Subject: Handling arm for large display screens

Hello,

We build assembly equipment for display makers. Our customers still lift large screens by hand, two people at a time. We want an air-powered assist manipulator with a suction gripper, so that one operator can guide a screen from table to line. We expect to sell 40 a year.

The screens weigh up to 30 kg and measure 2.0 x 1.15 m. They lie face up and may only be touched on the flat glass. Sizes change with each generation, so the gripping points must be movable. The glass has to travel between tables 0.8 m high and fixtures 1.8 m high, out to 1.9 m from the machine's centre at every height, through at least 300° around it. Raising or lowering should take no more than 100 N. People will lean on the handle: allow 250 N downward.

The stations have air at 0.6 to 0.8 MPa on a G1/2 coupling, and no electric supply. Roofs may not carry anything, and there is 3.7 m of clear height. Floors are sound concrete and may be drilled. The base may cover 1 x 1 m, and the machine must stay under 600 kg for our lift truck. It works in clean, dry halls, two shifts, up to 60 lifts an hour. Nothing may drip on the glass.

The suction must hold twice the load, as EN 13155 asks. If the air fails, the arm must stay where it is and keep the screen for five minutes.

We aim at a manufacturing cost of €14,000. Our shop and partners cut, fold, weld, machine, cast, mould, extrude, forge and coat metals and plastics, and we buy catalogue parts freely.

Regards,
Head of Product, Handling Equipment

# The design

**What the screen and the hall ask for**

The glass needs 1.0 m of vertical travel and 1.9 m of reach at both ends of it. With no roof to hang from, this is a floor column, and its arm must be rigid because the operator pushes a 2 m screen from one edge. I estimate the gripper and post at 58 kg, forearm 29, head 25 and lift arms 43. With the screen, full reach then tilts the column with about 3.2 kN·m. Even if 520 kg, my highest estimate of the machine's mass, stood on the axis of an 850 mm base, it would resist only 520 x 9.81 x 0.425 = 2.2 kN·m. So the plate is anchored with four M16 on a 780 mm square.

**Keeping the glass level**

A single tilting arm would tilt the screen with it. Two parallel arms keep the head upright, and everything beyond it turns on vertical axes that need no balancing. The arms are 1,100 mm long and their pivots 165 mm apart. At ±27° they would just cover 1.0 m; I let them run from -32° to +48°, which gives 1,400 mm and room to clear table edges. With the upper pivot at 2,240 mm, level arms put the cup lips at 1,262 mm, near the middle of the working range.

From the head, a 1,260 mm forearm swings on an elbow 140 mm out. Reach is 2,500 mm level and 1,100 x cos 48° + 1,400 = 2,136 mm at the top.

**Carrying the weight with air**

The loaded arm asks about 1.7 kN·m at the pivot. A counterweight on a 0.6 m tail would weigh about 290 kg, which breaks the mass limit. An air cylinder does it instead. It stands behind the column and pulls the upper arm's tail down at a 300 mm lever, so its rod is in tension and can't buckle.

A 100 mm bore with a 32 mm rod gives 7,050 mm² x 0.6 MPa x 0.3 m = 1.27 kN·m, too little. A 125 mm bore gives 11,470 mm² x 0.6 x 0.3 = 2.06 kN·m. Balance needs about 0.40 MPa empty and 0.49 MPa loaded. The tail eye sits 15 mm above the arm's line and the clevis 265 mm behind the axis. With these, the lever follows the cosine of the lift within 3%, so one pressure serves the whole stroke. The remaining error is about 46 N·m, or 42 N at the head; seal drag comes on top.

**Arms and pivots**

With a straight elbow, the head is tipped by about 1.44 kN·m, a couple of 8.7 kN across the pivots. The upper fork pivot also takes the cylinder's pull. At the bottom it sees √(8.7² + 12.5²) = 15 kN, or 7.6 kN on each of its two sealed 4206 ball bearings. Folded to 60° with 250 N on the handle, the elbow also twists the arms by 1.6 kN·m; shared by two pivots with bearings 104 mm apart, that adds 7.7 kN on one side. I estimate 14 kN on the worst bearing, which is rated at 20 kN static. Plain bushes would be cheaper, but their drag would come straight out of the 100 N.

Fully down, the arms pass at the height of a head. A head of 4.5 kg struck at 1 m/s takes up 2.3 J; bare steel would give it that within about 2 mm, with more than 1 kN. So 20 mm of closed-cell foam is glued round the sides and underside of the lower arm and the forearm, on the upper arm's sides and round the front of the wrist's hub. Crushed by half, it brings a mean 230 N. Under the upper arm it would narrow the gap between the arms from 30 to 10 mm at the top of the lift, and trap fingers. The foam weighs 1.1 kg, which leaves the estimates above as they are.

The arms are 100 x 80 x 4 tube in S355: 1.53 kN·m / 33,500 mm³ = 46 MPa in bending, plus 7 MPa from the 8.7 kN pull. The forearm, 60 x 60 x 5, is weakest at its root screws, 60 mm from the elbow: with 250 N on the handle, 1.74 kN·m / 12,700 mm³ = 137 MPa. Pins are C45, with sleeves pushed in from outside.

**Three hand-turned axes**

Each swivel has two opposed taper roller bearings set by a nut:

- Turret: 157 mm between the cone backs, so 3.2 / 0.157 = 20 kN on each 30216.
- Elbow: 121 mm, so 1.26 / 0.121 = 10 kN on each 30210.
- Wrist: two 32008, with a lip seal at the bottom because it hangs over the glass.

All three can be regreased for two-shift work. The shafts are 42CrMo4; the elbow's Ø50 seat carries 103 MPa. Someone leaning on the handle raises this to 148 MPa, and the bearing loads of turret and elbow to 26 and 15 kN.

A fixed rubber block could stop the turret, but the loaded arm at 1 m/s brings an estimated 60 J. Instead a striker tips a rocker that presses a hydraulic damper: 47 mm at the striker means a mean 1.3 kN. One rocker serves both directions and leaves 350° of free swing. Because the swing is limited, the air tubes simply twist inside the hollow spindle, which saves a rotary union.

**Holding still when the air goes**

A blocking valve on the cylinder traps the air that carries the arm. A spring-applied brake on the lower arm covers changes of load: 2 x 0.45 x 3,000 N x 0.232 m = 626 N·m, against the screen's 324 N·m. Weight doesn't turn the swivels, so air-applied brakes are enough to park them. The elbow's and wrist's press from both sides and don't bend their 6 mm discs.

**Gripping the glass**

Twenty 30 mm cups on sprung stems sit on five cross bars under two rails. A few large cups would hold the weight but leave long spans of glass hanging; here no span exceeds 495 mm. At -60 kPa they hold 20 x 37 = 740 N. A welded frame would fix the pattern, so rails and bars are slotted 40 x 40 aluminium profile and the cups can be moved.

Two ejectors serve the outer and inner cups separately and stop when the vacuum is deep enough, which saves air at 60 lifts an hour. Each has a check valve and a 0.75 litre reservoir. The handle hinges 682 mm from the post, outside the glass edge at 575 mm. Its buttons are air valves. Release needs two hands, and the cups blow off only when two of the stems feel a support.

**Making forty a year for the money**

Castings would need patterns for about a dozen shapes at 40 a year. Laser-cut plate and sawn tube, welded and then bored, need only jigs. Most large plates are S235; the tubes of column, arms and forearm, the housings and the tail plates are S355. Fits are machined after welding because welding moves them. Brake jaws are 6061 plate and bar, cabinets folded DC01, and the handle 304 tube, which needs no paint to wear off. Cylinders, bearings, valves, dampers, cups and foam sheet are catalogue parts.

**Air lines**

Air enters the pedestal, rises through the spindle to the supply cabinet and fills a 14 litre tank. The second cabinet holds the balance regulators and most of the logic. A 32 mm conduit runs over the fork and along the arm, with loops at elbow and wrist, down to the handle. Hand holes in pedestal and turret reach the tubes and the spindle's nut.

**Assembly and service**

Anchor the plate and level the pedestal. Build the turret swivel on the bench, bolt it on, then add turret, lower arm, upper arm and head. Cylinder, tank and cabinets follow, then the forearm with its wrist already pressed together, the post, cup frame and handle, and then the foam. Tubes go last, then the pressures are set.

**Check against the brief**

- 30 kg: met; 0.49 MPa needed of 0.6.
- Glass heights 0.8 and 1.8 m: met; lips run from 679 to 2,079 mm.
- Reach 1.9 m: met; 2,136 mm at worst.
- Swing 300°: met; 350°.
- Hand force 100 N: to be tested.
- 250 N on the handle: met by calculation with the handle set level, its worst slope; about 90 MPa in the frame's tongue just before the beam, 147 MPa if one side tube of the handle takes it all, and 4.1 kN on the M6 lock screw, 204 MPa in shear. They yield at 235, about 205 and about 620 MPa.
- Clear height 3.7 m: met; the conduit reaches about 3.3 m.
- Base 1 x 1 m: met; 850 mm square.
- 600 kg: to be weighed; estimated at 460 kg, or about 520 kg when added up link by link.
- No electricity, G1/2 inlet, movable cups: met. Moved bars need new tube lengths.
- Twice the load: met by calculation, 2.5 times at -60 kPa; conformity to be tested.
- Arm staying put and screen held for five minutes without air, and no drips: to be tested.
- Only the flat glass touched: met with the frame centred on the screen, if the screen's border is under 56 mm wide, which is where the outer cups end; the buyer has yet to confirm the width.
- Two shifts, 60 lifts an hour: not shown. That is 960 lifts in 16 hours; the fatigue of the welds and the wear of bearings, seals and cups have to be worked out.
- Cost: not costed. Welded plate, catalogue pneumatics and the missing rotary union serve it, but parts and shop hours must be added up against the €14,000 before release.

Weak spots, of which I accept none: the third hangs on the buyer's answer; the others are needs still missed, and must change before release. None of these changes is in the model yet: the elbow's stops are at 150°, the lift doesn't depend on the operator's grip, and the head and the brakes of elbow and wrist have no hoods.

- Folded beyond about 110°, the elbow lets the cup frame reach a cabinet; only the operator prevents it. The elbow's stops must come in from 150° to an angle at which frame and glass clear the cabinets at every height. It has to be worked out; I expect about 100°, which would keep the glass's centre more than 1.5 m from the column's axis at glass heights of 0.8 to 1.8 m, so we must first ask whether any table or fixture stands nearer.
- There is one loaded pressure, set for the screen in production. Pressing "lift" on a much lighter panel makes the arm rise until the overspeed valve trips, and that stopping distance needs a trial. The lift must be free only while the operator grips the handle; letting go must stop the arm where it is. Putting on the lift's brake alone won't do: release would still drain the cylinder from 0.49 to 0.30 MPa, and the missing 0.19 x 11,470 x 0.3 = 654 N·m is more than the brake's 626. Letting go must therefore close the blocking valve too, and gripping again with release still pressed must not drop the screen. That valve circuit has to be worked out.
- At the top of the travel the handle is above head height. With the glass at 1.8 m its outer bar is at 1.80 m, or 1.67 m at the steep setting. We must ask the buyer how high the operators can work; if that is lower, the handle must hang lower from its beam.
- Fully down, the foam under the forearm is at 1.73 m and the elbow's brake at 1.45 m, so the operator must stay at the handle. The head, the last 120 mm of the lift arms before its pivots, the brakes of elbow and wrist and the ends of the forearm above them are still bare. Foam can't be glued over discs that turn, so they need padded hoods at the sides and below; how these clear the discs, the lower arm, the tubes and the grease nipples has to be worked out. What remains of a blow to anyone's head at 1 m/s has to be tested.

design.py (build123d, millimetres) builds the pieces and their assembly, and ends with product, the parts list, where each made piece names the folder of its shop programs. Its other words: bodies: what moves as one, the first standing still; joins: how the copies of a body hold; joints: a tree, each at 0 in the pose drawn; stops: copies that meet at the end of a range; loops: pins that close a linkage; followers: pushed along until they touch; springs: their two ends; cables: drawn only; order: each copy with the way it comes from, and how far; show: about six seconds of the product at work; stands: false if it is held, hung or bolted down; mounted: what a wall, door or bench holds; carries: the load of its use; yearly: how many are made in a year; spec: the ratings, loads, sizes and flows of such a product; drives: what moves each axis; tools: tool points with their payload. Part 1 of 6:

FILE: design.py
"""Column-mounted pneumatic assist manipulator with a twenty-cup vacuum frame, for 30 kg display screens."""
import math
from collections import defaultdict, namedtuple
from functools import cache

from build123d import *


TURRET_ANGLE, LIFT_ANGLE, ELBOW_ANGLE, WRIST_ANGLE = -80, -4, 66, 12
LIFT_LOW, LIFT_HIGH = -32, 48  # from level: 1400 of stroke at the head
SWING = 150  # elbow and wrist, each way from the middle
WRIST_MIDDLE = 90  # the handle points away from the elbow
PAYLOAD_KG = 30

# Standard sizes
PITCH = {4: 0.7, 5: 0.8, 6: 1, 8: 1.25, 10: 1.5, 12: 1.75, 16: 2}
CLEAR = {4: 4.5, 5: 5.5, 6: 6.6, 8: 9, 10: 11, 12: 13.5, 16: 17.5}
CAP_HEAD = {4: (7, 3), 5: (8.5, 4), 6: (10, 5), 8: (13, 6), 10: (16, 8), 12: (18, 10), 16: (24, 14)}  # ISO 4762: head, key
HEX_NUT = {4: (7, 3.2), 8: (13, 6.8), 12: (18, 10.8), 16: (24, 14.8)}  # ISO 4032: flats, height
WASHER = {4: (4.3, 9, 0.8), 16: (17, 30, 3)}  # ISO 7089
CLINCH_HOLE = 5.4  # for a self-clinching nut M4
G12, G12_PITCH, G14, G14_PITCH, G18, G18_PITCH = 20.96, 1.814, 13.16, 1.337, 9.73, 0.907  # ISO 228 G1/2, G1/4 and G1/8
LEAD_IN = 1
EDGE_BREAK = 0.3  # at 45 degrees, on the large plates and the cabinets' rims; it is cut but not drawn
WELD_PLAY = 0.3  # a cut hole round a piece that is welded in
PILOT_PLAY, PANEL_PLAY, PORT_PLAY = 0.1, 0.3, 0.2
SEAT_GRIP, RING_GRIP, BALL_GRIP = 0.02, 0.04, 0.01  # k6 under an inner ring, N7 round a taper bearing and M7 round a ball bearing
DOWEL_FIT = 0.03  # tight in one piece and free in the other
CARRIER_THREAD_L, BUMPER_THREAD_L, PIN_THREAD_L, SECTOR_THREAD_L, STAY_THREAD_L, HUB_THREAD_L, PAD_THREAD_L = 18, 22, 13, 27, 17, 14, 13
Dowel = namedtuple("Dowel", "d length deep")
COLUMN_DOWEL, ELBOW_DOWEL, WRIST_DOWEL = Dowel(8, 16, 9), Dowel(6, 12, 7), Dowel(6, 18, 7)
GLUE_PLAY = 0.1  # a polyurethane sleeve round its post

# Floor plate and pedestal
FLOOR, FLOOR_T, ANCHOR_GRID, ANCHOR_HOLE, ANCHOR_L = 850, 20, 780, 18, 44
SPARE_HOLE, SPARE_GRID, SPARE_TWIN, SPARE_EDGE = 10, 600, 530, 400  # pilot holes for other feet and anchors
FOOT, FOOT_T, FOOT_R, FOOT_GAP, FOOT_GRID, LEVELLER_GRID = 540, 15, 30, 8, 460, 230
FOOT_HOLE, FLOOR_HOLE = 100, 300  # under the pedestal
FOOT_TOP = FLOOR_T + FOOT_GAP + FOOT_T
COLUMN_D, PEDESTAL_WALL, DRAIN_D, DRAIN_Z = 159, 8, 14, 18
INLET_Z, HAND_HOLE_Z = 620, 740  # over the foot, at the back, just under the spindle's nut
HAND_HOLE, HATCH_H, HATCH_T, HATCH_ANGLE, HATCH_SCREW_GAP, FEED_HOLE = 80, 120, 2, 72, 100, 24  # in pedestal and turret
GUSSET_T, GUSSET_H, GUSSET_BASE, GUSSET_TOP, GUSSET_TOE = 12, 325, 172, 20, 14
GUSSET_HOLE, GUSSET_HOLE_AT = 55, (66, 130)
FLANGE_D, FLANGE_T, FLANGE_PCD, FLANGE_SCREWS, FLANGE_Z = 280, 18, 220, 8, 874
RIB_T, RIB_H, RIB_BASE, RIB_TOP, RIB_TOE, UPPER_RIB_BASE, HOUSING_RIB_H = 10, 134, 55, 14, 8, 44, 148

# Swivels: ISO 355 taper roller bearings, DIN 3760 seals, DIN 981 lock nuts with DIN 5406 tab washers; the turret has a KMTA nut that locks itself
Taper = namedtuple("Taper", "bore od t b cup roller n angle lean apex s")
Swivel = namedtuple("Swivel", "bearing low high shoulder land seal_w pitch nut_d nut_h washer_d washer_t key_w key_deep", defaults=(0, 0, 0, 0))
A1 = Swivel(Taper(80, 140, 28.25, 26, 22, 14.1, 21, 16, 14.2, -203, 224.3), 889, 1046, 126, 110, 12, 2, 115, 32)
A3 = Swivel(Taper(50, 90, 21.75, 20, 17, 9.4, 20, 16, 14.12, -128, 143.5), -82, 39, 80, 60, 10, 1.5, 70, 11, 74, 1.25, 6, 3)
A4 = Swivel(Taper(40, 68, 19, 19, 14.5, 6.6, 22, 13.86, 12.36, -114.3, 126.2), 33, 121, 61, 48, 10, 1.5, 58, 9, 62, 1.25, 6, 3)
RELIEF_W, RELIEF_DEEP, SEAT_OVER, WAIST, WAIST_RAMP, SHIELD_T = 4, 1.5, 3, 1, 2, 0.3
NUT_PIN_PCD, NUT_PIN_D, NUT_LOCK_D = 97, 6.4, 8  # in the free face of the turret's nut
GREASE_WAY, NIPPLE_THREAD_L = 5, 8
TURRET_NIPPLE_ANGLE, TURRET_NIPPLE_ZS, ELBOW_NIPPLE_Z, GUN_HOLE = 135, (940, 1005), 8, 22  # on the far side

# Turret swivel
HOUSING_D, HOUSING_TOP, HOUSING_PILOT = 165, 1061, 5
SPINDLE_END, SPINDLE_HEAD_D, SPINDLE_HEAD_Z = 855, 150, 1063
SPINDLE_BORE, SPINDLE_PILOT_D, SPINDLE_PILOT_H, SPINDLE_PCD = 40, 60, 8, 124
TURRET_DISC_D, TURRET_DISC_T, TURRET_DISC_Z = 285, 16, 1082
TURRET_PILOT_D, TURRET_PILOT_H = 146, 2
TURRET_Z = TURRET_DISC_Z + TURRET_DISC_T
TURRET_DOWEL_ANGLE = 90
STRIKER_R, STRIKER_TIP, STRIKER_TAPER, STRIKER_ANGLE = 300, 8, 15, 112.5
STOP_LUG_T, STOP_EAR_R, STOP_EAR_CORNER = 20, 35, 163
STOP_ANGLE, STOP_LUG_W, STOP_LUG_END = 67.5, 120, 316  # behind the column
TURRET_PAD_R, TURRET_PAD_GAP, SHORT_RIB_H, FLANGE_KEY_HOLE, JACK_KEY_HOLE = 132, 76, 100, 18, 14

# Turret stop: from either side the striker tips a rocker, which presses one of two hydraulic dampers.
# The loaded arm at 1 m/s brings 60 J, and is stopped over 47 mm at the striker by a mean 1.3 kN
ROCKER_X, ROCKER_Z, ROCKER_T, ROCKER_PLAY, ROCKER_SWING = 280, 990, 15, 0.5, 23
ROCKER_FINGER, ROCKER_TOE, ROCKER_NECK, ROCKER_TIP_D, ROCKER_BOSS_D = 121, 58, 24, 30, 52
ROCKER_PIN, ROCKER_PIN_GROOVE, ROCKER_BUSH_D = 20, 19, 23
HANGER_W, HANGER_T, HANGER_SCREW_GAP, DAMPER_SHELF, DAMPER_SHELF_Z = 60, 15, 30, (60, 166, 12), 925
DAMPER_D, DAMPER_PITCH, DAMPER_L, DAMPER_STROKE, DAMPER_ROD, DAMPER_BUTTON, DAMPER_NUT = 33, 1.5, 85, 25, 10, (22, 12), (41, 8)

# Turret and fork
TURRET_WALL, FORK_Z = 6, 1925
FEED_Z, FEED_ANGLE = 1250, 133  # its cover lies midway between the welds of a rib and of the cylinder's lug
CARRIER_T, CARRIER_L, CARRIER_BAR, CARRIER_RING, TONGUE_W, TONGUE_L = 15, 300, 25, 100, 120, 178
FORK_BASE_T, FORK_BASE, FORK_BASE_END, FORK_BASE_SIDE = 15, 250, 180, 110
CHEEK_T, CHEEK_W, CHEEK_R, FORK_TOP, FORK_GAP = 15, 230, 15, 2385, 132
CHEEK_Z = FORK_Z + FORK_BASE_T
TAB_W, TAB_X = 30, 80  # the cheeks stand in slots of the base
ROOF_T, ROOF_BACK, ROOF_FRONT = 12, -90, 50  # the arm rises past its front edge
FORK_RIB_T, FORK_RIB_X, FORK_RIB_BASE, FORK_RIB_TOP = 12, 30, 40, 18
FAR_RIB_H = 290  # ends under the brake sector
BUMPER_BACK, BUMPER_FRONT, BUMPER_SCREW = 40, 125, (64, 20)
TOP_STOP_AT, TOP_STOP_W, TOP_STOP_T, TOP_BUFFER_D, TOP_BUFFER_H = (-200, -30), 60, 12, 50, 30  # under the tail
Clip = namedtuple("Clip", "d reach tail w t screw")
CONDUIT_CLIP, CONDUIT_CLIP_ZS = Clip(32, 30, 8, 15, 2.5, 6), (2010, 2240)

# Parallelogram
PIVOT_Z, PIVOT_SPACING, ARM_L = 2240, 165, 1100
LEVER, TAIL_RISE = 300, 15  # with CYLINDER_X, these let one pressure balance the arm within 3%, about what the seals drag
ARM_W, ARM_H, ARM_WALL, ARM_R, ARM_END, VENT_D = 100, 80, 4, 8, 15, 5
BOSS_D, BOSS_L = 76, 124
TAIL_T, TAIL_FRONT, TAIL_SWELL, TAIL_HOLE, TAIL_HOLES = 12, 195, 110, 9, (-205, 150)
PIN_D, PIN_PLAY, PIN_SCREW_GAP, CAP_D, CAP_T = 30, 0.03, 16, 44, 5
PIN_L = FORK_GAP + 2 * CHEEK_T
BALL_OD, BALL_W, BALL_RING, BALL_TRACK, BALL_ROWS = 62, 20, 40, 55, 15  # 4206-2RS, two rows, C0 = 20 kN
SPACER_D, SPACER_BORE, COLLAR_D, COLLAR_W = 38, 30.2, 61, 6
EYE_PLAY = 0.5  # each side of the rod end, between the welded tail plates
CLIP_T, CLIP_GROOVE_D, CLIP_GROOVE_W, CLIP_BORE = 2, 65, 2.15, 55  # DIN 472
SECTOR_R, SECTOR_RIM, SECTOR_ANGLE, SECTOR_FOOT, SECTOR_SCREWS = 232, 256, 114, 330, (232, 312)
SECTOR_HOLLOW, SECTOR_SHIFT, SECTOR_FLARE = 192, (-17, 10), 18  # it widens toward its foot
SECTOR_BLOCK, SECTOR_BLOCK_FROM, LIFT_BRAKE_ANGLE = 40, 212, 76

# Lift cylinder: 125 x 400 of the short SC tie-rod series, on an ISO 15552 MP2 clevis; the lift leaves 8 of the stroke at each end
CYLINDER_X, CYLINDER_Z, CYLINDER_BORE, CYLINDER_STROKE = -265, 1298, 125, 400
CYLINDER_CAP, CYLINDER_CAP_L, CYLINDER_BODY, CYLINDER_TIES, CYLINDER_COLLAR = 136, 40, 115 + CYLINDER_STROKE, 110, 20
ROD_D, ROD_THREAD, ROD_THREAD_L, ROD_NUT, ROD_OUT = 32, 27, 54, (41, 13), 34
EYE_L, EYE_D, EYE_W, EYE_BALL = 110, 70, 37, 50  # ISO 8139 rod end
CLEVIS_L, CLEVIS_DEEP, CLEVIS_W, CLEVIS_GAP, CLEVIS_R, CLEVIS_PIN = 50, 30, 130, 70, 26, 25
LUG_T, LUG_R, LUG_BOSS_D, LUG_BOSS_L, BUSH_D, BUSH_L = 20, 28, 38, 69.4, 28, 30
CYLINDER_FACE = CLEVIS_L + CYLINDER_BODY
SHUT_LENGTH = CYLINDER_FACE + ROD_OUT + ROD_NUT[1] + EYE_L

# Head
HEAD_BACK, HEAD_FRONT, HEAD_TOP, HEAD_BOTTOM, HEAD_PLATE_T, ELBOW_X = 40, 208, 52, -87, 10, 140
HEAD_PLATE_BACK, ELBOW_HOUSING_D, STAY_D = 70, 110, 20
ELBOW_FLANGE_D, ELBOW_FLANGE_Z, ELBOW_FLANGE_T, ELBOW_NECK_D, ELBOW_PCD = 148, 66, 14, 100, 120
ELBOW_THREAD_END, ELBOW_STUB_D, ELBOW_DISC_PCD, ELBOW_DISC_PILOT = -98, 43, 28, 14
ELBOW_DISC_D, ELBOW_PAD_R = 192, 84
ELBOW_STRIKER, ELBOW_STRIKER_X = (30, 50, 34), 95
STOP_BLOCK_FROM, STOP_BLOCK_T, STOP_D, ELBOW_POST_L, ELBOW_BUFFER_D = 14, 12, 30, 50, 56  # behind the elbow
TUBE_CLIP, TUBE_CLIPS_AT = Clip(4, 13, 6, 12, 1.8, 5), ((53, -15), (53, -70))  # the brake's tube goes down the far cheek, under the striker's sweep
ANGLE_LEGS, ANGLE_T, ANGLE_FROM, ANGLE_TO, ANGLE_SCREWS, ANGLE_SCREW_Z = (80, 40), 8, -38, 66, (0, 55), 19
PILOT_D, PILOT_H = 40, 5  # under the forearm and in the tool flange

# Forearm and wrist
FOREARM_L, FOREARM, FOREARM_WALL, FOREARM_R, FOREARM_BACK, FOREARM_CAP_T = 1260, 60, 5, 8, 76, 3
ROOT_T, ROOT_RIB_T, ROOT_RIB_X, ROOT_RIB_BASE, SLEEVE_D = 12, 8, 20, 38, 18
FOREARM_Z = ELBOW_FLANGE_Z + ELBOW_FLANGE_T + ROOT_T
HUB_D, HUB_L, HUB_COPE_END = 108, 68, 48
CARTRIDGE_D, CARTRIDGE_FLANGE_D, CARTRIDGE_FLANGE_T, CARTRIDGE_PCD, CARTRIDGE_LOW = 80, 102, 8, 91, 20
COVER_T, COVER_BOSS_D, COVER_BOSS_H, COVER_PILOT = 10, 40, 16, 2
TOOL_FLANGE_D, TOOL_FLANGE_T, TOOL_PCD, WRIST_SHAFT_END = 110, 12, 92, 134
WRIST_DISC_D, WRIST_PAD_R, WRIST_MOUNT_T, WRIST_MOUNT_END, WRIST_MOUNT_SCREW_X = 220, 98, 12, 91, 77
PEG_D, PEG_L, PEG_BUFFER_D = 16, 20, 26  # one on each face of the disc, so that the stop doesn't bend it

# Brakes: every pad has a short-stroke cylinder of its own, and is guided in the plate that carries this. Air puts on the swivels' brakes, of 63 mm
DISC_T, PAD_D, PAD_PLAY, PAD_STUD, PAD_FLATS, PAD_FLAT_H, LINING_D, LINING_T = 6, 25, 0.1, 10, 22, 4, 24, 3
PAD_GAP, FIXED_PAD_GAP = 2, 1  # only the lift has a fixed lining, and its slender sector bends onto it
BRAKE_W, BRAKE_L, BRAKE_GRID, BRAKE_SINK, BRAKE_ROD, BRAKE_ROD_OUT = 75, 37, 60, 7, 20, 7
JAW_T, BRAKE_BACK_X, BRAKE_BACK_T, BRAKE_SCREW_GAP, BACK_L = 15, 51, 25, 44, 40
BRAKE_PORT = (0, -BRAKE_W / 2 - 12, 10)
# Springs put on the lift's brake, and air on a 100 mm piston frees it
LIFT_BRAKE_W, LIFT_BRAKE_L, LIFT_BRAKE_GRID, LIFT_BRAKE_SINK, LIFT_BRAKE_ROD, SPRING_CAP = 114, 50, 89, 9, 32, (100, 45)
LIFT_PAD_D, LIFT_PAD_FLATS, LIFT_LINING_D, LIFT_BACK_X = 45, 41, 44, 66
LIFT_BRAKE_PORT = (0, -LIFT_BRAKE_W / 2 - 12, 35)
PAD_CARRIER_L, JAW_GAP = JAW_T - BRAKE_ROD_OUT, PAD_GAP + LINING_T
THROAT, LIFT_THROAT = BACK_L + JAW_T + JAW_GAP, PAD_CARRIER_L + LINING_T + FIXED_PAD_GAP  # from what carries a caliper to its disc
BRIDGE_L, LIFT_BACK_L = DISC_T + 2 * JAW_GAP, LIFT_THROAT + DISC_T + JAW_GAP
ELBOW_DISC_Z = HEAD_BOTTOM - THROAT
WRIST_Z = FOREARM_Z - THROAT - DISC_T
HUB_Z = FOREARM_Z + (FOREARM - HUB_L) / 2 - WRIST_Z

# Padding: foam where the arms can come down to a head; each piece has its start and its length
FOAM_T, FOAM_OFF = 20, 10  # it ends that far under a tube's top
ARM_FOAM, SIDE_FOAM = (350, 630), (525, 455)  # lower arm, and the upper arm's sides
FOREARM_FOAM = ((220, 450), (693, 280), (997, 54))  # between the ties

# Post
POST, POST_WALL, POST_R, POST_L = 50, 4, 6, 778
POST_RIB_T, POST_RIB_H, POST_RIB_BASE, POST_RIB_TOP = 6, 100, 28, 6
BRACE, BRACE_WALL, BRACE_R, BRACE_RUN, BRACE_ANGLE = 40, 2, 4, 285, 40
FRAME_T, FRAME_CROSS, FRAME_TONGUE, FRAME_SCREWS = 8, 60, 640, (-300, -90, 90, 300)
BEAM_W, BEAM_WALL, BEAM_FROM, BEAM_TO, BEAM_SCREW = 50, 2, 322, 660, 440
BEAM_SLEEVE_D, BEAM_RIB_FROM = 12, 275
NOSE_W, NOSE_H, NOSE_T = 88, 60, 10

# Cup frame, of 40 x 40 profile with 8 mm slots
SLOT_NUT = (20, 13.5, 6.4)
PROFILE, PROFILE_R, SLOT, SLOT_LIP, SLOT_ROOM, SLOT_DEEP, SLOT_FLOOR, PROFILE_CORE, PROFILE_VOID = 40, 3, 8.2, 4.3, 20, 12.5, 10, 6.8, 6
RAIL_L, RAIL_GAP, BAR_L, BAR_PITCH, BARS, CUP_PITCH, CUPS, END_CAP_T = 1950, 600, 1100, 405, 5, 336, 4, 3
STEM_X, STEM_PLATE_T, STEM_PLATE_W, STEM_SCREW_GAP, STEM_THREAD, STEM_STROKE = 45, 5, 44, 24, 14, 30
GUIDE_LOW, GUIDE_TOP, STEM_D, STEM_TOP, HOLDER_TOP, HOLDER_LOW, CUP_LIP, CUP_D = -12, 35, 8, 62, -78, -102, -121, 30
STEM_PORT = (-20, 0, -90)
BRACKET, BRACKET_W, BRACKET_T = 38, 36, 5
MANIFOLD, MANIFOLD_SCREW_GAP, TRUNK_Y, TRUNK_Z = (80, 36, 21), 40, 18, -28
EJECTOR, EJECTOR_X, EJECTOR_SCREW_GAP, TEE_L = (100, 20, 38), 160, 70, 18
EJECTOR_PORTS = [(d, (x, -EJECTOR[1] / 2 - 10, -12)) for d, x in ((6, -18), (4, 0), (4, 18))]  # air, blow-off, vacuum to the monitor
EJECTOR_STORE = (0, EJECTOR[1] / 2 + 10, -12)  # to the reservoir, behind the check valve
RESERVOIR_D, RESERVOIR_L, RESERVOIR_AXIS, RESERVOIR_X, RESERVOIR_FOOT_T, RESERVOIR_SCREW_GAP = 70, 220, (-18, 39), 190, 5, 250  # inside the far rail
SET_DOWN_T, SET_DOWN_SCREW_GAP, SET_DOWN_PIVOT, SET_DOWN_REACH, SET_DOWN_LEVER_T, SET_DOWN_SWING = 18, 22, 52, 60, 3, 35  # over two stems

# Handle and button boxes
HANDLE_D, HANDLE_WALL, HANDLE_W, HANDLE_L, HANDLE_MIDDLE, HANDLE_SLOPE, HANDLE_COPE_END = 25, 1.5, 436, 360, 105, 31, 6
SADDLE_SQUEEZE = 0.3
Saddle = namedtuple("Saddle", "w t screw gap seat")
HINGE_SADDLE, BOX_SADDLE = Saddle(60, 20, 6, 42, 8), Saddle(44, 15, 4, 34, 3)
HINGE_SADDLE_X, BOX_SADDLE_X = 35, 112
QUADRANT_D, QUADRANT_T, QUADRANT_R, QUADRANT_STEP = 64, 5, 22, 31
BOX_W, BOX_H, BOX_T, BOX_X, BOX_TOP = 84, 84, 2, 136, 24  # fingers have 27 between box and side tube
BOX_L = HANDLE_L - HANDLE_MIDDLE - HANDLE_D
BOX_HOSE_D, BOX_HOSE_HOLE, BOX_HOSE_Z = 16, 20, 26
LID_T, LID_FLANGE, LID_PLAY, LID_SCREW_Y, LID_SCREW_DROP = 1.5, 16, 0.2, 80, 8  # a key passes over the side tube
LID_LIFT = 2 * LID_T  # the lid's bends clear the box's rim
BUTTON_D, MUSHROOM_D, TOGGLE_D, BUTTON_ROW, BUTTON_TRAVEL, TOGGLE_THROW = 22, 32, 12, (60, 6, -48), 3, 30

# Cabinets and tank
CABINET_W, CABINET_H, CABINET_DEEP, DOOR_DEEP, CABINET_T, CABINET_Y, CABINET_Z = 350, 400, 180, 15, 1.5, 110, 1527
CABINET_GRID, CORNER_GAP = (260, 190), 0.2
PANEL, PANEL_T, PANEL_LIFT, STANDOFF_THREAD_L = (300, 350), 6, 20, 14
PANEL_Z = CABINET_T + PANEL_LIFT + PANEL_T
CONDUIT_HOLE, BRANCH_HOLE, HOSE_HOLE, TUBE_HOLE, BLIND_HOLE = (113, 90, 40), (122, 38, 25), (100, 40, 25), (100, 125, 10), (5, 125, 50)
LINK_HOLE = (72, 78, 20)
SUPPLY_HOLES, SUPPLY_LINK_HOLE, SPEED_HOLE = ((105, 82, 16), (-105, 82, 16)), (40, 70, 20), (140, 45, 10)
STOP_BUTTON_AT, LOWER_BUTTON_AT, STOP_BUTTON_D = (80, 100), (80, 10), 40  # on the far door
NAME_PLATE, NAME_PLATE_AT, WALL_VALVE_AT = (75, 120, 1), (-42, 85), (84, 125)
LOCK_X, LOCK_D, LOCK_PLATE, LOCK_DEEP, TONGUE_REACH, LOCK_TONGUE_T, KEEPER_GAP = -120, 19, (26, 90, 4), 30, 45, 3, 0.5
KEEPER, HINGE_D, HINGE_L, HINGE_OUT, HINGE_Y, DOOR_SWING = (22, 40, 3), 10, 25, 6, 130, 120
HINGE_PIN, HINGE_CLIP_BORE, HINGE_CLIP_D, HINGE_CLIP_T = 5, 4.8, 7, 0.6  # DIN 471, so that a locked door can't be lifted off
TANK_D, TANK_H, TANK_DOME, TANK_WALL, TANK_X, TANK_SOCKETS, TANK_SOCKET_H = 220, 430, 50, 3, 300, (92, 2, -88), 12
EAR_H, EAR_T, EAR_SCREW_X = 40, 4, 165

# Valves on the panels: place, screw holes and ports of each
Unit = namedtuple("Unit", "at screws grip ports")
REGULATOR = Unit([(-82, 100), (0, 100), (82, 100)], [(-17, -33), (17, -33)], 4, [(-33, 0, 38), (33, 0, 38)])  # empty, loaded and set-down
RELAY = Unit([(-65, -115)], [(-22, -41), (22, -41)], 4, [(43, 0, 48), (-43, 0, 48), (0, 0, 84)])
PILOT_VALVE = Unit([], [(-10, -11), (10, -11)], 24, [(x, 6, 36) for x in (-34, -17, 0, 17, 34)])  # a pilot at each end, and three ways between
LOAD_VALVE, SELECTOR, RUN_VALVE = (PILOT_VALVE._replace(at=[(-75, y)]) for y in (35, -3, -41))
GRIP_VALVE, LOCK_VALVE, INTERLOCK = (PILOT_VALVE._replace(at=[(25, y)]) for y in (35, -3, -63))
GUARD, OVERSPEED, START_VALVE = (PILOT_VALVE._replace(at=[spot]) for spot in ((-55, -130), (55, -130), (-90, 140)))
SHUTTLE = Unit([(-85, 100)], [(-10, -9), (10, -9)], 24, [(x, 6, 36) for x in (-17, 0, 17)])  # its outlet lies between its inlets
SINK_VALVE = Unit([(35, -125)], [(-26, -13), (26, -13)], 24, [(x, 6, 38) for x in (-20, 20, 0)])  # relay, cylinder, pilot
MONITOR = Unit([(RAIL_GAP / 2, -120)], [(0, -44), (0, 44)], 24, [(-28, 14 * k, 12) for k in range(-3, 4)])  # under the post's frame: two vacuum circuits, air, release, good, gone, lift free
DISTRIBUTOR = Unit([(100, -95)], [(0, -66), (0, 66)], 24, [(0, 15 * (k - 3.5), 36) for k in range(8)])
SERVICE_UNIT = Unit([(0, 50)], [(x, y) for x in (-35, 35) for y in (-45, 45)], 4, [(105, -22, 55), (-105, -22, 55)])
BLOCKING_PORTS = [(10, (31, 0, 17)), (4, (31, 0, 34))]  # from the relay, pilot
BLEED_SOCKET, BLEED_PILOT = (0, -17, 28), (22, 0, 20)  # the socket is on the cylinder's side of the blocking valve's seat
BURST_VALVE_L = 40
CONDUIT_D, BRANCH_D, LINK_D, TIE_W, TIE_T = CONDUIT_CLIP.d, 18, 14, 5, 1.3

LOW, HIGH = (Align.CENTER, Align.CENTER, Align.MIN), (Align.CENTER, Align.CENTER, Align.MAX)
X, Y, Z = Vector(1, 0, 0), Vector(0, 1, 0), Vector(0, 0, 1)


def sin(degrees):
    return math.sin(math.radians(degrees))


def cos(degrees):
    return math.cos(math.radians(degrees))


def tan(degrees):
    return math.tan(math.radians(degrees))


def polar(radius, angle):
    return radius * cos(angle), radius * sin(angle)


def circle(diameter, count, start=0):
    return [polar(diameter / 2, start + 360 * k / count) for k in range(count)]


def grid(across, along):
    return [(i * across / 2, j * along / 2) for i in (-1, 1) for j in (-1, 1)]


def facing(at, way, x=None):
    """A place whose z points that way."""
    return Plane(origin=at, z_dir=way, x_dir=x).location


def outline(*corners):
    """A polygon; a third number rounds its corner."""
    with BuildSketch() as sketch:
        Polygon(*[corner[:2] for corner in corners], align=None)
        for x, y, radius in (corner for corner in corners if len(corner) == 3):
            fillet(sketch.vertices().sort_by_distance((x, y, 0))[0], radius)
    return sketch.sketch


def half_section(outside, inside=()):
    """The section of a turned piece, from its (diameter, z) rows, each list rising in z."""
    inside = inside or [(0, outside[0][1]), (0, outside[-1][1])]
    with BuildSketch(Plane.XZ) as sketch:
        Polygon(*[(d / 2, z) for d, z in [*outside, *inside[::-1]]], align=None)
    return sketch.sketch


def step(d, low, high, below=0, above=0):
    """The rows of one diameter; a chamfer is positive on a shaft and negative in a bore."""
    start = [(d - 2 * below, low), (d, low + abs(below))] if below else [(d, low)]
    return start + ([(d, high - abs(above)), (d - 2 * above, high)] if above else [(d, high)])


def box_section(w, h, wall, radius):
    with BuildSketch() as sketch:
        RectangleRounded(w, h, radius)
        RectangleRounded(w - 2 * wall, h - 2 * wall, radius - wall, mode=Mode.SUBTRACT)
    return sketch.sketch


def hexagon(flats, z=0, bore=0):
    with BuildSketch(Plane.XY.offset(z)) as sketch:
        RegularPolygon(flats / 2, 6, major_radius=False)
        if bore:
            Circle(bore / 2, mode=Mode.SUBTRACT)
    return sketch.sketch


@cache
def tapped_hole(d, depth):
    """A blind thread and the drilled room under it."""
    with BuildPart() as hole:
        Cylinder(d / 2, depth, align=HIGH)
        Cylinder(round(d - PITCH[d], 1) / 2, depth + 3 * PITCH[d], align=HIGH)
    return hole.part


@cache
def mouthed_bore(d, depth):
    """A bore with a lead-in at its mouth."""
    with BuildPart() as bore:
        revolve(half_section(step(d, -depth, 0, above=-LEAD_IN)))
    return bore.part


@cache
def grease_way(wall):
    """A nipple's thread, and the drilling from it through a housing's wall."""
    with BuildPart() as way:
        Cylinder(6 / 2, NIPPLE_THREAD_L, align=HIGH)  # M6
        Cylinder(GREASE_WAY / 2, wall + 1, align=HIGH)
    return way.part


@cache
def dowel_hole(dowel, tight):
    with BuildPart() as hole:
        Cylinder((dowel.d + (-DOWEL_FIT if tight else DOWEL_FIT)) / 2, dowel.deep, align=HIGH)
    return hole.part


# Floor plate and pedestal

FLANGE_HOLES, JACK_HOLES = circle(FLANGE_PCD, FLANGE_SCREWS, 180 / FLANGE_SCREWS), circle(FLANGE_PCD, 4, 45)
LEVELLERS = grid(LEVELLER_GRID, FOOT_GRID) + grid(FOOT_GRID, LEVELLER_GRID)
PEDESTAL_L = FLANGE_Z - FLANGE_T - FOOT_TOP
REGISTER_DEEP, FLANGE_DOWEL_AT = HOUSING_PILOT + 1, (FLANGE_PCD / 2, 0)
HATCH_SCREWS = [(0, side * HATCH_SCREW_GAP / 2) for side in (-1, 1)]


def make_floor_plate():
    with BuildPart() as plate:
        Box(FLOOR, FLOOR, FLOOR_T, align=LOW)
        fillet(plate.edges().filter_by(Axis.Z), 5)
        Hole(FLOOR_HOLE / 2)
        with Locations(*grid(ANCHOR_GRID, ANCHOR_GRID), *circle(ANCHOR_GRID, 4)):
            Hole(ANCHOR_HOLE / 2)
        with Locations(*grid(FOOT_GRID, FOOT_GRID)):
            Hole(16 / 2)  # M16
        with Locations(*grid(SPARE_GRID, SPARE_GRID), *circle(SPARE_GRID, 4), *grid(SPARE_TWIN, SPARE_GRID), *grid(SPARE_EDGE, ANCHOR_GRID), *grid(ANCHOR_GRID, SPARE_EDGE)):
            Hole(SPARE_HOLE / 2)
    return plate.part


def make_foot():
    with BuildPart() as foot:
        with BuildSketch():
            RectangleRounded(FOOT, FOOT, FOOT_R)
            Circle(FOOT_HOLE / 2, mode=Mode.SUBTRACT)
        extrude(amount=FOOT_T)
        with Locations(*grid(FOOT_GRID, FOOT_GRID)):
            Hole(CLEAR[16] / 2)
        with Locations(*LEVELLERS):
            Hole(16 / 2)  # M16
    return foot.part


def make_pedestal_tube():
    with BuildPart() as tube:
        revolve(half_section(step(COLUMN_D, 0, PEDESTAL_L), step(COLUMN_D - 2 * PEDESTAL_WALL, 0, PEDESTAL_L)))
        with Locations(facing((0, -COLUMN_D / 2, DRAIN_Z), -Y)):
            Hole(DRAIN_D / 2, 2 * PEDESTAL_WALL)
        with Locations(facing((0, COLUMN_D / 2, INLET_Z), Y)):
            Hole(G12 / 2, 2 * PEDESTAL_WALL)
        with Locations(facing((0, COLUMN_D / 2, HAND_HOLE_Z), Y, X)):
            Hole(HAND_HOLE / 2, COLUMN_D / 2)  # to the inlet, both tubes and the spindle's nut
            with Locations(*HATCH_SCREWS):
                Hole(5 / 2, 2 * PEDESTAL_WALL)  # M5
    return tube.part


def make_hand_hole_cover():
    """Rolled to the column, and drawn about its axis."""
    with BuildPart() as cover:
        section = half_section(step(COLUMN_D + 2 * HATCH_T, -HATCH_H / 2, HATCH_H / 2), step(COLUMN_D, -HATCH_H / 2, HATCH_H / 2))
        revolve(Rot(0, 0, -HATCH_ANGLE / 2) * section, revolution_arc=HATCH_ANGLE)
        with Locations(facing((COLUMN_D / 2, 0, 0), X, Y)):
            Hole(FEED_HOLE / 2)
            with Locations(*HATCH_SCREWS):
                Hole(CLEAR[5] / 2)
    return cover.part


def make_gusset():
    with BuildPart() as gusset:
        extrude(outline((0, 0), (GUSSET_BASE, 0), (GUSSET_BASE, GUSSET_TOE), (GUSSET_TOP, GUSSET_H, 12), (0, GUSSET_H)), GUSSET_T)
        with Locations(GUSSET_HOLE_AT):
            Hole(GUSSET_HOLE / 2)
    return gusset.part


def rib(base, height, top, thickness, toe=RIB_TOE):
    with BuildPart() as plate:
        extrude(outline((0, 0), (base, 0), (base, toe), (top, height, top / 2), (0, height)), thickness)
    return plate.part


def make_flange_rib():
    return rib(RIB_BASE, RIB_H, RIB_TOP, RIB_T)


def make_housing_rib():
    return rib(RIB_BASE, HOUSING_RIB_H, RIB_TOP, RIB_T)


def make_short_rib():  # ends under the turret's brake
    return rib(RIB_BASE, SHORT_RIB_H, RIB_TOP, RIB_T)


def make_pedestal_flange():
    with BuildPart() as flange:
        Cylinder(FLANGE_D / 2, FLANGE_T, align=LOW)
        Hole(COLUMN_D / 2 - PEDESTAL_WALL)
        with Locations((0, 0, FLANGE_T)):
            add(mouthed_bore(HOUSING_D, REGISTER_DEEP), mode=Mode.SUBTRACT)
        with Locations(*FLANGE_HOLES):
            Hole(16 / 2)  # M16
        with Locations((*FLANGE_DOWEL_AT, FLANGE_T)):
            add(dowel_hole(COLUMN_DOWEL, tight=True), mode=Mode.SUBTRACT)
    return flange.part


# Turret swivel

def housing_bore(swivel, low, high):
    """Two seats for outer rings, with the shoulder between them."""
    od, first, second = swivel.bearing.od - RING_GRIP, swivel.low + swivel.bearing.t, swivel.high - swivel.bearing.t
    return step(od, low, first, below=-LEAD_IN) + step(swivel.shoulder, first, second) + step(od, second, high, above=-LEAD_IN)


def relief_at(swivel):
    """Where the lock nut's thread ends, and the way from there to its free end."""
    return (swivel.high + 1, 1) if swivel is A4 else (swivel.low - 1, -1)


def seats(swivel, low, high):
    """Two seats for inner rings, with a waist between them."""
    d, first, second = swivel.bearing.bore, swivel.low + swivel.bearing.b + SEAT_OVER, swivel.high - swivel.bearing.b - SEAT_OVER
    return step(d + SEAT_GRIP, low, first) + step(d - WAIST, first + WAIST_RAMP, second - WAIST_RAMP) + step(d + SEAT_GRIP, second, high)


def nut_end(swivel, end):
    """The rows from a thread at the low end of a shaft to the shoulder behind the far bearing."""
    d, relief = swivel.bearing.bore, relief_at(swivel)[0]
    return step(d, end, relief, below=swivel.pitch) + step(d - 2 * RELIEF_DEEP, relief, relief + RELIEF_W) + seats(swivel, relief + RELIEF_W, swivel.high)


def keyway(swivel, end):
    """The groove for the tab washer's tongue, from the shaft's end to just past the washer."""
    relief = relief_at(swivel)[0]
    with BuildPart() as groove:
        with BuildSketch(Plane.YZ.offset(swivel.bearing.bore / 2 - swivel.key_deep)):
            SlotCenterPoint((0, (end + relief) / 2), (0, relief), swivel.key_w)
        extrude(amount=swivel.key_deep)
    return groove.part


HOUSING_LOW = FLANGE_Z - HOUSING_PILOT
HOUSING_OUTSIDE = step(HOUSING_D - PILOT_PLAY, HOUSING_LOW, HOUSING_TOP, LEAD_IN, LEAD_IN)
HOUSING_INSIDE = housing_bore(A1, HOUSING_LOW, HOUSING_TOP)
SPINDLE_TOP = TURRET_DISC_Z + SPINDLE_PILOT_H
SPINDLE_OUTSIDE = (nut_end(A1, SPINDLE_END) + step(A1.land, A1.high, SPINDLE_HEAD_Z, below=2) + step(SPINDLE_HEAD_D, SPINDLE_HEAD_Z, TURRET_DISC_Z, LEAD_IN, LEAD_IN)
                   + step(SPINDLE_PILOT_D - PILOT_PLAY, TURRET_DISC_Z, SPINDLE_TOP, above=LEAD_IN))
SPINDLE_INSIDE = step(SPINDLE_BORE, SPINDLE_END, SPINDLE_TOP)
SPINDLE_HOLES, SPINDLE_DOWEL_AT, DISC_DOWEL_AT = circle(SPINDLE_PCD, 8), polar(SPINDLE_PCD / 2, 22.5), polar(FLANGE_PCD / 2, TURRET_DOWEL_ANGLE)
TURRET_DISC_OUTSIDE = step(TURRET_DISC_D, 0, TURRET_DISC_T, 0.5, 0.5) + step(TURRET_PILOT_D - PILOT_PLAY, TURRET_DISC_T, TURRET_DISC_T + TURRET_PILOT_H, above=0.5)
TURRET_DISC_INSIDE = step(SPINDLE_PILOT_D, 0, TURRET_DISC_T + TURRET_PILOT_H, below=-LEAD_IN)
TURRET_PADS = [(math.sqrt(TURRET_PAD_R ** 2 - (TURRET_PAD_GAP / 2) ** 2), side * TURRET_PAD_GAP / 2) for side in (-1, 1)]
TURRET_NIPPLES = [Rot(0, 0, TURRET_NIPPLE_ANGLE) * facing(((HOUSING_D - PILOT_PLAY) / 2, 0, z), X, Y) for z in TURRET_NIPPLE_ZS]
STOP_LUG_Z, ROCKER_MIDDLE, ROCKER_GAP = HOUSING_TOP - STOP_LUG_T, ROCKER_X + ROCKER_T / 2, ROCKER_T + 2 * ROCKER_PLAY
ROCKER_SLOT = 2 * (ROCKER_NECK / 2 + (HOUSING_TOP - ROCKER_Z) * sin(ROCKER_SWING)) / cos(ROCKER_SWING)  # its ends stop the finger 2 before a damper bottoms
TOE_Y, TOE_RISE = polar(ROCKER_TOE, ROCKER_SWING / 2)
DAMPER_Z = ROCKER_Z + TOE_RISE - ROCKER_TIP_D / 2 - DAMPER_BUTTON[1] - DAMPER_STROKE
DAMPER_HOLES, DAMPER_SHELF_SCREWS = [(0, -TOE_Y), (0, TOE_Y)], grid(ROCKER_GAP + HANGER_T, HANGER_SCREW_GAP)


def turned(outside, inside=()):
    with BuildPart() as piece:
        revolve(half_section(outside, inside))
    return piece.part


def make_turret_housing():
    with BuildPart() as housing:
        revolve(half_section(HOUSING_OUTSIDE, HOUSING_INSIDE))
        with Locations(*TURRET_NIPPLES):  # one beside each bearing
            add(grease_way((HOUSING_D - A1.shoulder) / 2), mode=Mode.SUBTRACT)
    return housing.part


def make_housing_flange():
    """Its machined face, at the top here, lies on the pedestal."""
    with BuildPart() as flange:
        Cylinder(FLANGE_D / 2, FLANGE_T, align=LOW)
        Hole((HOUSING_D - PILOT_PLAY + WELD_PLAY) / 2)
        with Locations(*FLANGE_HOLES):
            Hole(CLEAR[16] / 2)
        with Locations(*JACK_HOLES):
            Hole(12 / 2)  # M12
        with Locations((*FLANGE_DOWEL_AT, FLANGE_T)):
            add(dowel_hole(COLUMN_DOWEL, tight=False), mode=Mode.SUBTRACT)
    return flange.part


def make_stop_lug():
    """Under it hang the turret's two brake cylinders and, further toward +x, the stop's rocker."""
    half, near, far = TURRET_PAD_GAP / 2 + BRAKE_W / 2 + 2, TURRET_PADS[0][0] - BRAKE_W / 2, TURRET_PADS[0][0] + BRAKE_W / 2 + 2
    side = STOP_LUG_W / 2
    root = [(0, -side), (near - 2, -side, 2), (near, -half, 2)]  # clear of the key on the flange's screw
    tongue = [(far, -half, 8), (far + half - side, -side, 20), (STOP_LUG_END, -side, 10)]
    with BuildPart() as lug:
        with BuildSketch():
            add(outline(*root, *tongue, *[(x, -y, r) for x, y, r in tongue[::-1]], (-STOP_EAR_R, STOP_EAR_CORNER, STOP_EAR_R), (-STOP_EAR_R, 0)))
            Circle(HOUSING_D / 2, mode=Mode.SUBTRACT)
            with Locations((ROCKER_MIDDLE, 0)):
                Rectangle(ROCKER_GAP, ROCKER_SLOT, mode=Mode.SUBTRACT)
        extrude(amount=STOP_LUG_T)
        with Locations(*circle(FLANGE_PCD, FLANGE_SCREWS)[:3]):
            Hole(FLANGE_KEY_HOLE / 2)  # keys reach the screws below
        with Locations(*[polar(FLANGE_PCD / 2, angle - STOP_ANGLE) for angle in (45, 135)]):
            Hole(JACK_KEY_HOLE / 2)
        with Locations(*TURRET_PADS):
            Hole(PAD_D / 2)
            with Locations(*grid(BRAKE_GRID, BRAKE_GRID)):
                Hole(CLEAR[6] / 2)
    return lug.part


def make_rocker_hanger():
    """Drawn about the rocker's pin."""
    low = DAMPER_SHELF_Z - ROCKER_Z
    with BuildPart() as hanger:
        with Locations((0, low)):
            Box(HANGER_W, STOP_LUG_Z - DAMPER_SHELF_Z, HANGER_T, align=(Align.CENTER, Align.MIN, Align.MIN))
        Hole(ROCKER_PIN / 2)
        with Locations(*[facing((side * HANGER_SCREW_GAP / 2, low, HANGER_T / 2), -Y) for side in (-1, 1)]):
            add(tapped_hole(8, STAY_THREAD_L), mode=Mode.SUBTRACT)
    return hanger.part


def make_stop_rocker():
    """A finger that stands up into the striker's way, and a toe on each damper."""
    with BuildPart() as rocker:
        with BuildSketch() as shape:
            Circle(ROCKER_BOSS_D / 2)
            for length, angle in ((ROCKER_FINGER, 90), (ROCKER_TOE, ROCKER_SWING / 2), (ROCKER_TOE, 180 - ROCKER_SWING / 2)):
                Rectangle(length, ROCKER_NECK, rotation=angle, align=(Align.MIN, Align.CENTER))
                with Locations(polar(length, angle)):
                    Circle(ROCKER_TIP_D / 2)
            fillet(shape.vertices().sort_by_distance((0, 0, 0))[:6], 6)
        extrude(amount=ROCKER_T)
        Hole(ROCKER_BUSH_D / 2)
    return rocker.part


def make_damper_shelf():
    with BuildPart() as shelf:
        with BuildSketch():
            RectangleRounded(*DAMPER_SHELF[:2], 15)
        extrude(amount=DAMPER_SHELF[2])
        with Locations(*DAMPER_HOLES):
            Hole((DAMPER_D + 0.5) / 2)
        with Locations(*DAMPER_SHELF_SCREWS):
            Hole(CLEAR[8] / 2)
    return shelf.part


def make_spindle():
    with BuildPart() as spindle:
        revolve(half_section(SPINDLE_OUTSIDE, SPINDLE_INSIDE))
        with Locations(*[(x, y, TURRET_DISC_Z) for x, y in SPINDLE_HOLES]):
            Hole(12 / 2, TURRET_DISC_Z - SPINDLE_HEAD_Z)  # M12
        with Locations((*SPINDLE_DOWEL_AT, TURRET_DISC_Z)):
            add(dowel_hole(COLUMN_DOWEL, tight=True), mode=Mode.SUBTRACT)
    return spindle.part


def make_turret_disc():
    with BuildPart() as disc:
        revolve(half_section(TURRET_DISC_OUTSIDE, TURRET_DISC_INSIDE))
        with Locations(*SPINDLE_HOLES):
            Hole(CLEAR[12] / 2)
        with Locations(*FLANGE_HOLES):
            Hole(16 / 2)  # M16
        with Locations(facing((*SPINDLE_DOWEL_AT, 0), -Z)):
            add(dowel_hole(COLUMN_DOWEL, tight=False), mode=Mode.SUBTRACT)
        with Locations((*DISC_DOWEL_AT, TURRET_DISC_T)):
            add(dowel_hole(COLUMN_DOWEL, tight=True), mode=Mode.SUBTRACT)
    return disc.part


# Turret and fork

TURRET_L = FORK_Z - TURRET_Z - FLANGE_T
STRIKER_ROOT = STRIKER_TIP + 2 * STRIKER_R * tan(STRIKER_TAPER)  # where its flanks would pass the axis
BRAKE_SCREWS = [(BRAKE_BACK_X, side * BRAKE_SCREW_GAP / 2) for side in (-1, 1)]
LIFT_BRAKE_SCREWS = [(LIFT_BACK_X, y) for _, y in BRAKE_SCREWS]
LOWER_PIVOT_Z = PIVOT_Z - PIVOT_SPACING
BUMPER_HOLE = (BUMPER_SCREW[0], CHEEK_Z - LOWER_PIVOT_Z + BUMPER_SCREW[1])
FORK_RIB_H = FORK_TOP - CHEEK_Z - 10
CLIP_HOLES = [(FORK_RIB_BASE - (FORK_RIB_BASE - FORK_RIB_TOP) * (z - CHEEK_Z) / FORK_RIB_H - CONDUIT_CLIP.tail, z - CHEEK_Z) for z in CONDUIT_CLIP_ZS]


def make_turret_flange():
    """Its machined face, at the top here, lies on the disc."""
    with BuildPart() as flange:
        with BuildSketch():
            Circle(FLANGE_D / 2)
            add(outline((0, -STRIKER_ROOT / 2), (STRIKER_R, -STRIKER_TIP / 2, 3), (STRIKER_R, STRIKER_TIP / 2, 3), (0, STRIKER_ROOT / 2)), rotation=TURRET_DOWEL_ANGLE - STRIKER_ANGLE)
        extrude(amount=FLANGE_T)
        with Locations((0, 0, FLANGE_T)):
            add(mouthed_bore(TURRET_PILOT_D, FLANGE_T), mode=Mode.SUBTRACT)
        with Locations(*FLANGE_HOLES):
            Hole(CLEAR[16] / 2)
        with Locations(*JACK_HOLES):
            Hole(12 / 2)  # M12
        with Locations((*FLANGE_DOWEL_AT, FLANGE_T)):
            add(dowel_hole(COLUMN_DOWEL, tight=False), mode=Mode.SUBTRACT)
    return flange.part


def make_turret_tube():
    with BuildPart() as tube:
        revolve(half_section(step(COLUMN_D, 0, TURRET_L), step(COLUMN_D - 2 * TURRET_WALL, 0, TURRET_L)))
        with Locations(facing((COLUMN_D / 2, 0, FEED_Z - TURRET_Z - FLANGE_T), X, Y)):
            Hole(HAND_HOLE / 2, COLUMN_D / 2)
            with Locations(*HATCH_SCREWS):
                Hole(5 / 2, 2 * TURRET_WALL)  # M5
    return tube.part


def make_carrier():
    """A collar on the turret tube: the cabinets hang on its sides and the tank on its tongue."""
    end, inner = CARRIER_L / 2, CABINET_Y - CARRIER_BAR
    half = [(TONGUE_L, TONGUE_W / 2, 3), (CARRIER_RING, TONGUE_W / 2, 8), (CARRIER_RING, inner, 8), (end, inner, 3), (end, CABINET_Y, 3),
            (-end, CABINET_Y, 3), (-end, inner, 3), (-CARRIER_RING, inner, 8)]
    with BuildPart() as carrier:
        extrude(outline(*half, *[(x, -y, r) for x, y, r in half[::-1]]), CARRIER_T)
        Hole((COLUMN_D + WELD_PLAY) / 2)
        for side in (-1, 1):
            with Locations(*[facing((x, side * y, CARRIER_T / 2), side * Y) for x, y in ((-CABINET_GRID[0] / 2, CABINET_Y), (CABINET_GRID[0] / 2, CABINET_Y), (EAR_SCREW_X, TONGUE_W / 2))]):
                add(tapped_hole(8, CARRIER_THREAD_L), mode=Mode.SUBTRACT)
    return carrier.part


def make_cylinder_lug():
    root, foot, low = -COLUMN_D / 2 - CYLINDER_X, 4 - FLANGE_D / 2 - CYLINDER_X, TURRET_Z + FLANGE_T - CYLINDER_Z
    with BuildPart() as lug:
        with BuildSketch():
            Circle(LUG_R)
            add(outline(polar(LUG_R, 80), polar(LUG_R, 225), (foot, low), (root, low), (root, 0)))
        extrude(amount=LUG_T)
        Hole((LUG_BOSS_D + WELD_PLAY) / 2)
    return lug.part

LUG_BOSS_OUTSIDE, LUG_BOSS_INSIDE = step(LUG_BOSS_D, -LUG_BOSS_L / 2, LUG_BOSS_L / 2, LEAD_IN, LEAD_IN), step(BUSH_D, -LUG_BOSS_L / 2, LUG_BOSS_L / 2, -LEAD_IN, -LEAD_IN)


def make_lug_boss():  # fills the clevis
    return turned(LUG_BOSS_OUTSIDE, LUG_BOSS_INSIDE)


def make_upper_rib():
    return rib(UPPER_RIB_BASE, RIB_H, RIB_TOP, RIB_T)


def make_fork_base():
    half = [(FORK_BASE / 2, FORK_BASE_END / 2, 10), (FORK_BASE_SIDE / 2, FORK_BASE / 2, 10), (-FORK_BASE_SIDE / 2, FORK_BASE / 2, 10), (-FORK_BASE / 2, FORK_BASE_END / 2, 10)]
    with BuildPart() as base:
        extrude(outline(*half, *[(-x, -y, r) for x, y, r in half]), FORK_BASE_T)
        with Locations(*grid(2 * TAB_X, FORK_GAP + CHEEK_T)):
            Box(TAB_W + WELD_PLAY, CHEEK_T + WELD_PLAY, FORK_BASE_T, align=LOW, mode=Mode.SUBTRACT)
    return base.part


def cheek(threads=()):
    """Drawn about the lower pivot."""
    low, top = CHEEK_Z - LOWER_PIVOT_Z, FORK_TOP - LOWER_PIVOT_Z
    with BuildPart() as plate:
        extrude(outline((-CHEEK_W / 2, low), (CHEEK_W / 2, low), (CHEEK_W / 2, top, CHEEK_R), (-CHEEK_W / 2, top, CHEEK_R)), CHEEK_T)
        with Locations((-TAB_X, low), (TAB_X, low)):
            Box(TAB_W, FORK_BASE_T, CHEEK_T, align=(Align.CENTER, Align.MAX, Align.MIN))
        with Locations((0, 0), (0, PIVOT_SPACING)):
            Hole(SPACER_D / 2)
        with Locations(BUMPER_HOLE):
            Hole(CLEAR[8] / 2)
        for x, y in threads:
            with Locations(Rot(0, 0, LIFT_BRAKE_ANGLE) * Pos(SECTOR_R + x, y)):
                Hole(10 / 2)  # M10
    return plate.part


def make_near_cheek():
    return cheek()


def make_far_cheek():  # carries the lift brake
    return cheek([(0, 0), *LIFT_BRAKE_SCREWS])


def make_near_fork_rib():
    with BuildPart() as plate:
        add(rib(FORK_RIB_BASE, FORK_RIB_H, FORK_RIB_TOP, FORK_RIB_T))
        with Locations(*CLIP_HOLES):
            Hole(6 / 2)  # M6
    return plate.part


def make_far_fork_rib():
    return rib(FORK_RIB_BASE, FAR_RIB_H, FORK_RIB_TOP, FORK_RIB_T)


def make_fork_roof():
    with BuildPart() as roof:
        Box(ROOF_FRONT - ROOF_BACK, FORK_GAP, ROOF_T, align=LOW)
    return roof.part


def make_buffer_shelf():  # between the cheeks
    with BuildPart() as shelf:
        Box(TOP_STOP_W, FORK_GAP, TOP_STOP_T, align=LOW)
        Hole(10 / 2)  # M10
    return shelf.part


def under_arm(x):
    """The height of the lower arm's underside over the fork's base, with the lift right down."""
    return LOWER_PIVOT_Z - CHEEK_Z + x * tan(LIFT_LOW) - ARM_H / 2 / cos(LIFT_LOW)


BUMPER_SECTION = [(BUMPER_BACK, 0), (BUMPER_FRONT, 0), (BUMPER_FRONT, under_arm(BUMPER_FRONT)), (BUMPER_BACK, under_arm(BUMPER_BACK))]
BUMPER_L = FORK_GAP - 0.2  # sawn to suit the welded fork


def make_bumper():
    with BuildPart() as bumper:
        extrude(outline(*BUMPER_SECTION), BUMPER_L)
        with Locations(facing((*BUMPER_SCREW, BUMPER_L), Z), facing((*BUMPER_SCREW, 0), -Z)):
            add(tapped_hole(8, BUMPER_THREAD_L), mode=Mode.SUBTRACT)
    return bumper.part


# Parallelogram

CLIP_Z, BOSS_BORE = BOSS_L / 2 - BALL_W, BALL_OD - BALL_GRIP
BOSS_OUTSIDE = step(BOSS_D, -BOSS_L / 2, BOSS_L / 2, 0.5, 0.5)
BOSS_INSIDE = (step(BOSS_BORE, -BOSS_L / 2, -CLIP_Z, below=-LEAD_IN) + step(CLIP_GROOVE_D, -CLIP_Z, CLIP_GROOVE_W - CLIP_Z) + step(BOSS_BORE, CLIP_GROOVE_W - CLIP_Z, CLIP_Z - CLIP_GROOVE_W)
               + step(CLIP_GROOVE_D, CLIP_Z - CLIP_GROOVE_W, CLIP_Z) + step(BOSS_BORE, CLIP_Z, BOSS_L / 2, above=-LEAD_IN))
PIN_SCREWS = [(0, side * PIN_SCREW_GAP / 2) for side in (-1, 1)]
TAIL_PIN_L, TAIL_EYE = ARM_W + 2 * TAIL_T, (-LEVER, TAIL_RISE)
PIVOT_SLEEVE_L, EYE_SPACER_L = (PIN_L - BOSS_L) / 2, (TAIL_PIN_L - EYE_W) / 2 - EYE_PLAY
INNER_SPACER_OUTSIDE = step(SPACER_D, -CLIP_Z, -COLLAR_W / 2, below=0.5) + step(COLLAR_D, -COLLAR_W / 2, COLLAR_W / 2, 0.5, 0.5) + step(SPACER_D, COLLAR_W / 2, CLIP_Z, above=0.5)
INNER_SPACER_INSIDE = step(SPACER_BORE, -CLIP_Z, CLIP_Z, -LEAD_IN, -LEAD_IN)
SECTOR_Y = PIN_L / 2 + LIFT_THROAT
SECTOR_BLOCK_H = SECTOR_Y - ARM_W / 2


def make_arm_tube():
    with BuildPart() as tube:
        extrude(Plane.YZ.offset(ARM_END) * box_section(ARM_H, ARM_W, ARM_WALL, ARM_R), ARM_L - 2 * ARM_END)
        with Locations((0, 0), (ARM_L, 0)):
            Hole(BOSS_D / 2)
        with Locations(facing((ARM_L / 2, -ARM_H / 2, 0), -Y)):
            Hole(VENT_D / 2, 2 * ARM_WALL)
    return tube.part


def make_pivot_boss():
    return turned(BOSS_OUTSIDE, BOSS_INSIDE)


def make_tail_plate():
    end = -LEVER - ARM_H / 2
    top, bottom = ([(TAIL_FRONT, side * (ARM_H - ARM_R) / 2, 3), (0, side * (TAIL_SWELL / 2 + 3), 300), (end, TAIL_RISE + side * ARM_H / 2, ARM_H / 2 - 2)] for side in (1, -1))
    with BuildPart() as plate:
        extrude(outline(*top, *bottom[::-1]), TAIL_T)
        Hole((BOSS_D + WELD_PLAY) / 2)
        with Locations(TAIL_EYE):
            Hole(SPACER_D / 2)
        with Locations(*[(x, 0) for x in TAIL_HOLES]):
            Hole(TAIL_HOLE / 2)
    return plate.part


def make_tail_tie():  # between the tail plates; it lands on the top buffer
    with BuildPart() as tie:
        Box(TOP_STOP_W, ARM_W, TOP_STOP_T, align=LOW)
    return tie.part


def pin_rows(length):
    return step(PIN_D - PIN_PLAY, -length / 2, length / 2, LEAD_IN, LEAD_IN)


def pin(length):
    with BuildPart() as piece:
        revolve(half_section(pin_rows(length)))
        with Locations(*[facing((x, y, end * length / 2), end * Z) for x, y in PIN_SCREWS for end in (-1, 1)]):
            add(tapped_hole(6, PIN_THREAD_L), mode=Mode.SUBTRACT)
    return piece.part


def make_pivot_pin():
    return pin(PIN_L)


def make_tail_pin():
    return pin(TAIL_PIN_L)


def make_pin_cap():
    with BuildPart() as cap:
        Cylinder(CAP_D / 2, CAP_T, align=LOW)
        with Locations(*PIN_SCREWS):
            Hole(CLEAR[6] / 2)
    return cap.part


def sleeve_rows(length):
    """A sleeve that slides over a pin from outside, through the plate's bore."""
    return step(SPACER_D - PIN_PLAY, 0, length, LEAD_IN, 0.5), step(PIN_D, 0, length, -0.5, -LEAD_IN)


def make_pivot_sleeve():  # faced to suit the welded gap
    return turned(*sleeve_rows(PIVOT_SLEEVE_L))


def make_inner_spacer():  # its collar keeps it in line for the pin
    return turned(INNER_SPACER_OUTSIDE, INNER_SPACER_INSIDE)


def make_eye_spacer():
    return turned(*sleeve_rows(EYE_SPACER_L))


def make_sector_block():
    with BuildPart() as block:
        with Locations((SECTOR_BLOCK_FROM, 0)):
            Box(SECTOR_FOOT - SECTOR_BLOCK_FROM, SECTOR_BLOCK, SECTOR_BLOCK_H, align=(Align.MIN, Align.CENTER, Align.MAX))
        with Locations(*[(x, 0) for x in SECTOR_SCREWS]):
            add(tapped_hole(16, SECTOR_THREAD_L), mode=Mode.SUBTRACT)
    return block.part


def make_brake_sector():
    half, reach = SECTOR_BLOCK / 2, 2 * SECTOR_RIM
    with BuildPart() as sector:
        with BuildSketch():
            Circle(SECTOR_RIM)
            Polygon((0, 0), (reach, 0), polar(reach, SECTOR_ANGLE / 2), polar(reach, SECTOR_ANGLE), align=None, mode=Mode.INTERSECT)
            add(outline((0, -half), (SECTOR_FOOT, -half, 8), (SECTOR_FOOT, half, 8), polar(SECTOR_RIM - 1, SECTOR_FLARE), (0, half)))
            with Locations(SECTOR_SHIFT):
                Circle(SECTOR_HOLLOW, mode=Mode.SUBTRACT)
        extrude(amount=DISC_T)
        with Locations(*[(x, 0) for x in SECTOR_SCREWS]):
            Hole(CLEAR[16] / 2)
    return sector.part


# Head and elbow

STAY_OUTSIDE = step(STAY_D, -FORK_GAP / 2, FORK_GAP / 2, 0.5, 0.5)
ELBOW_HOUSING_OUTSIDE = step(ELBOW_HOUSING_D, HEAD_BOTTOM, HEAD_TOP, LEAD_IN, LEAD_IN)
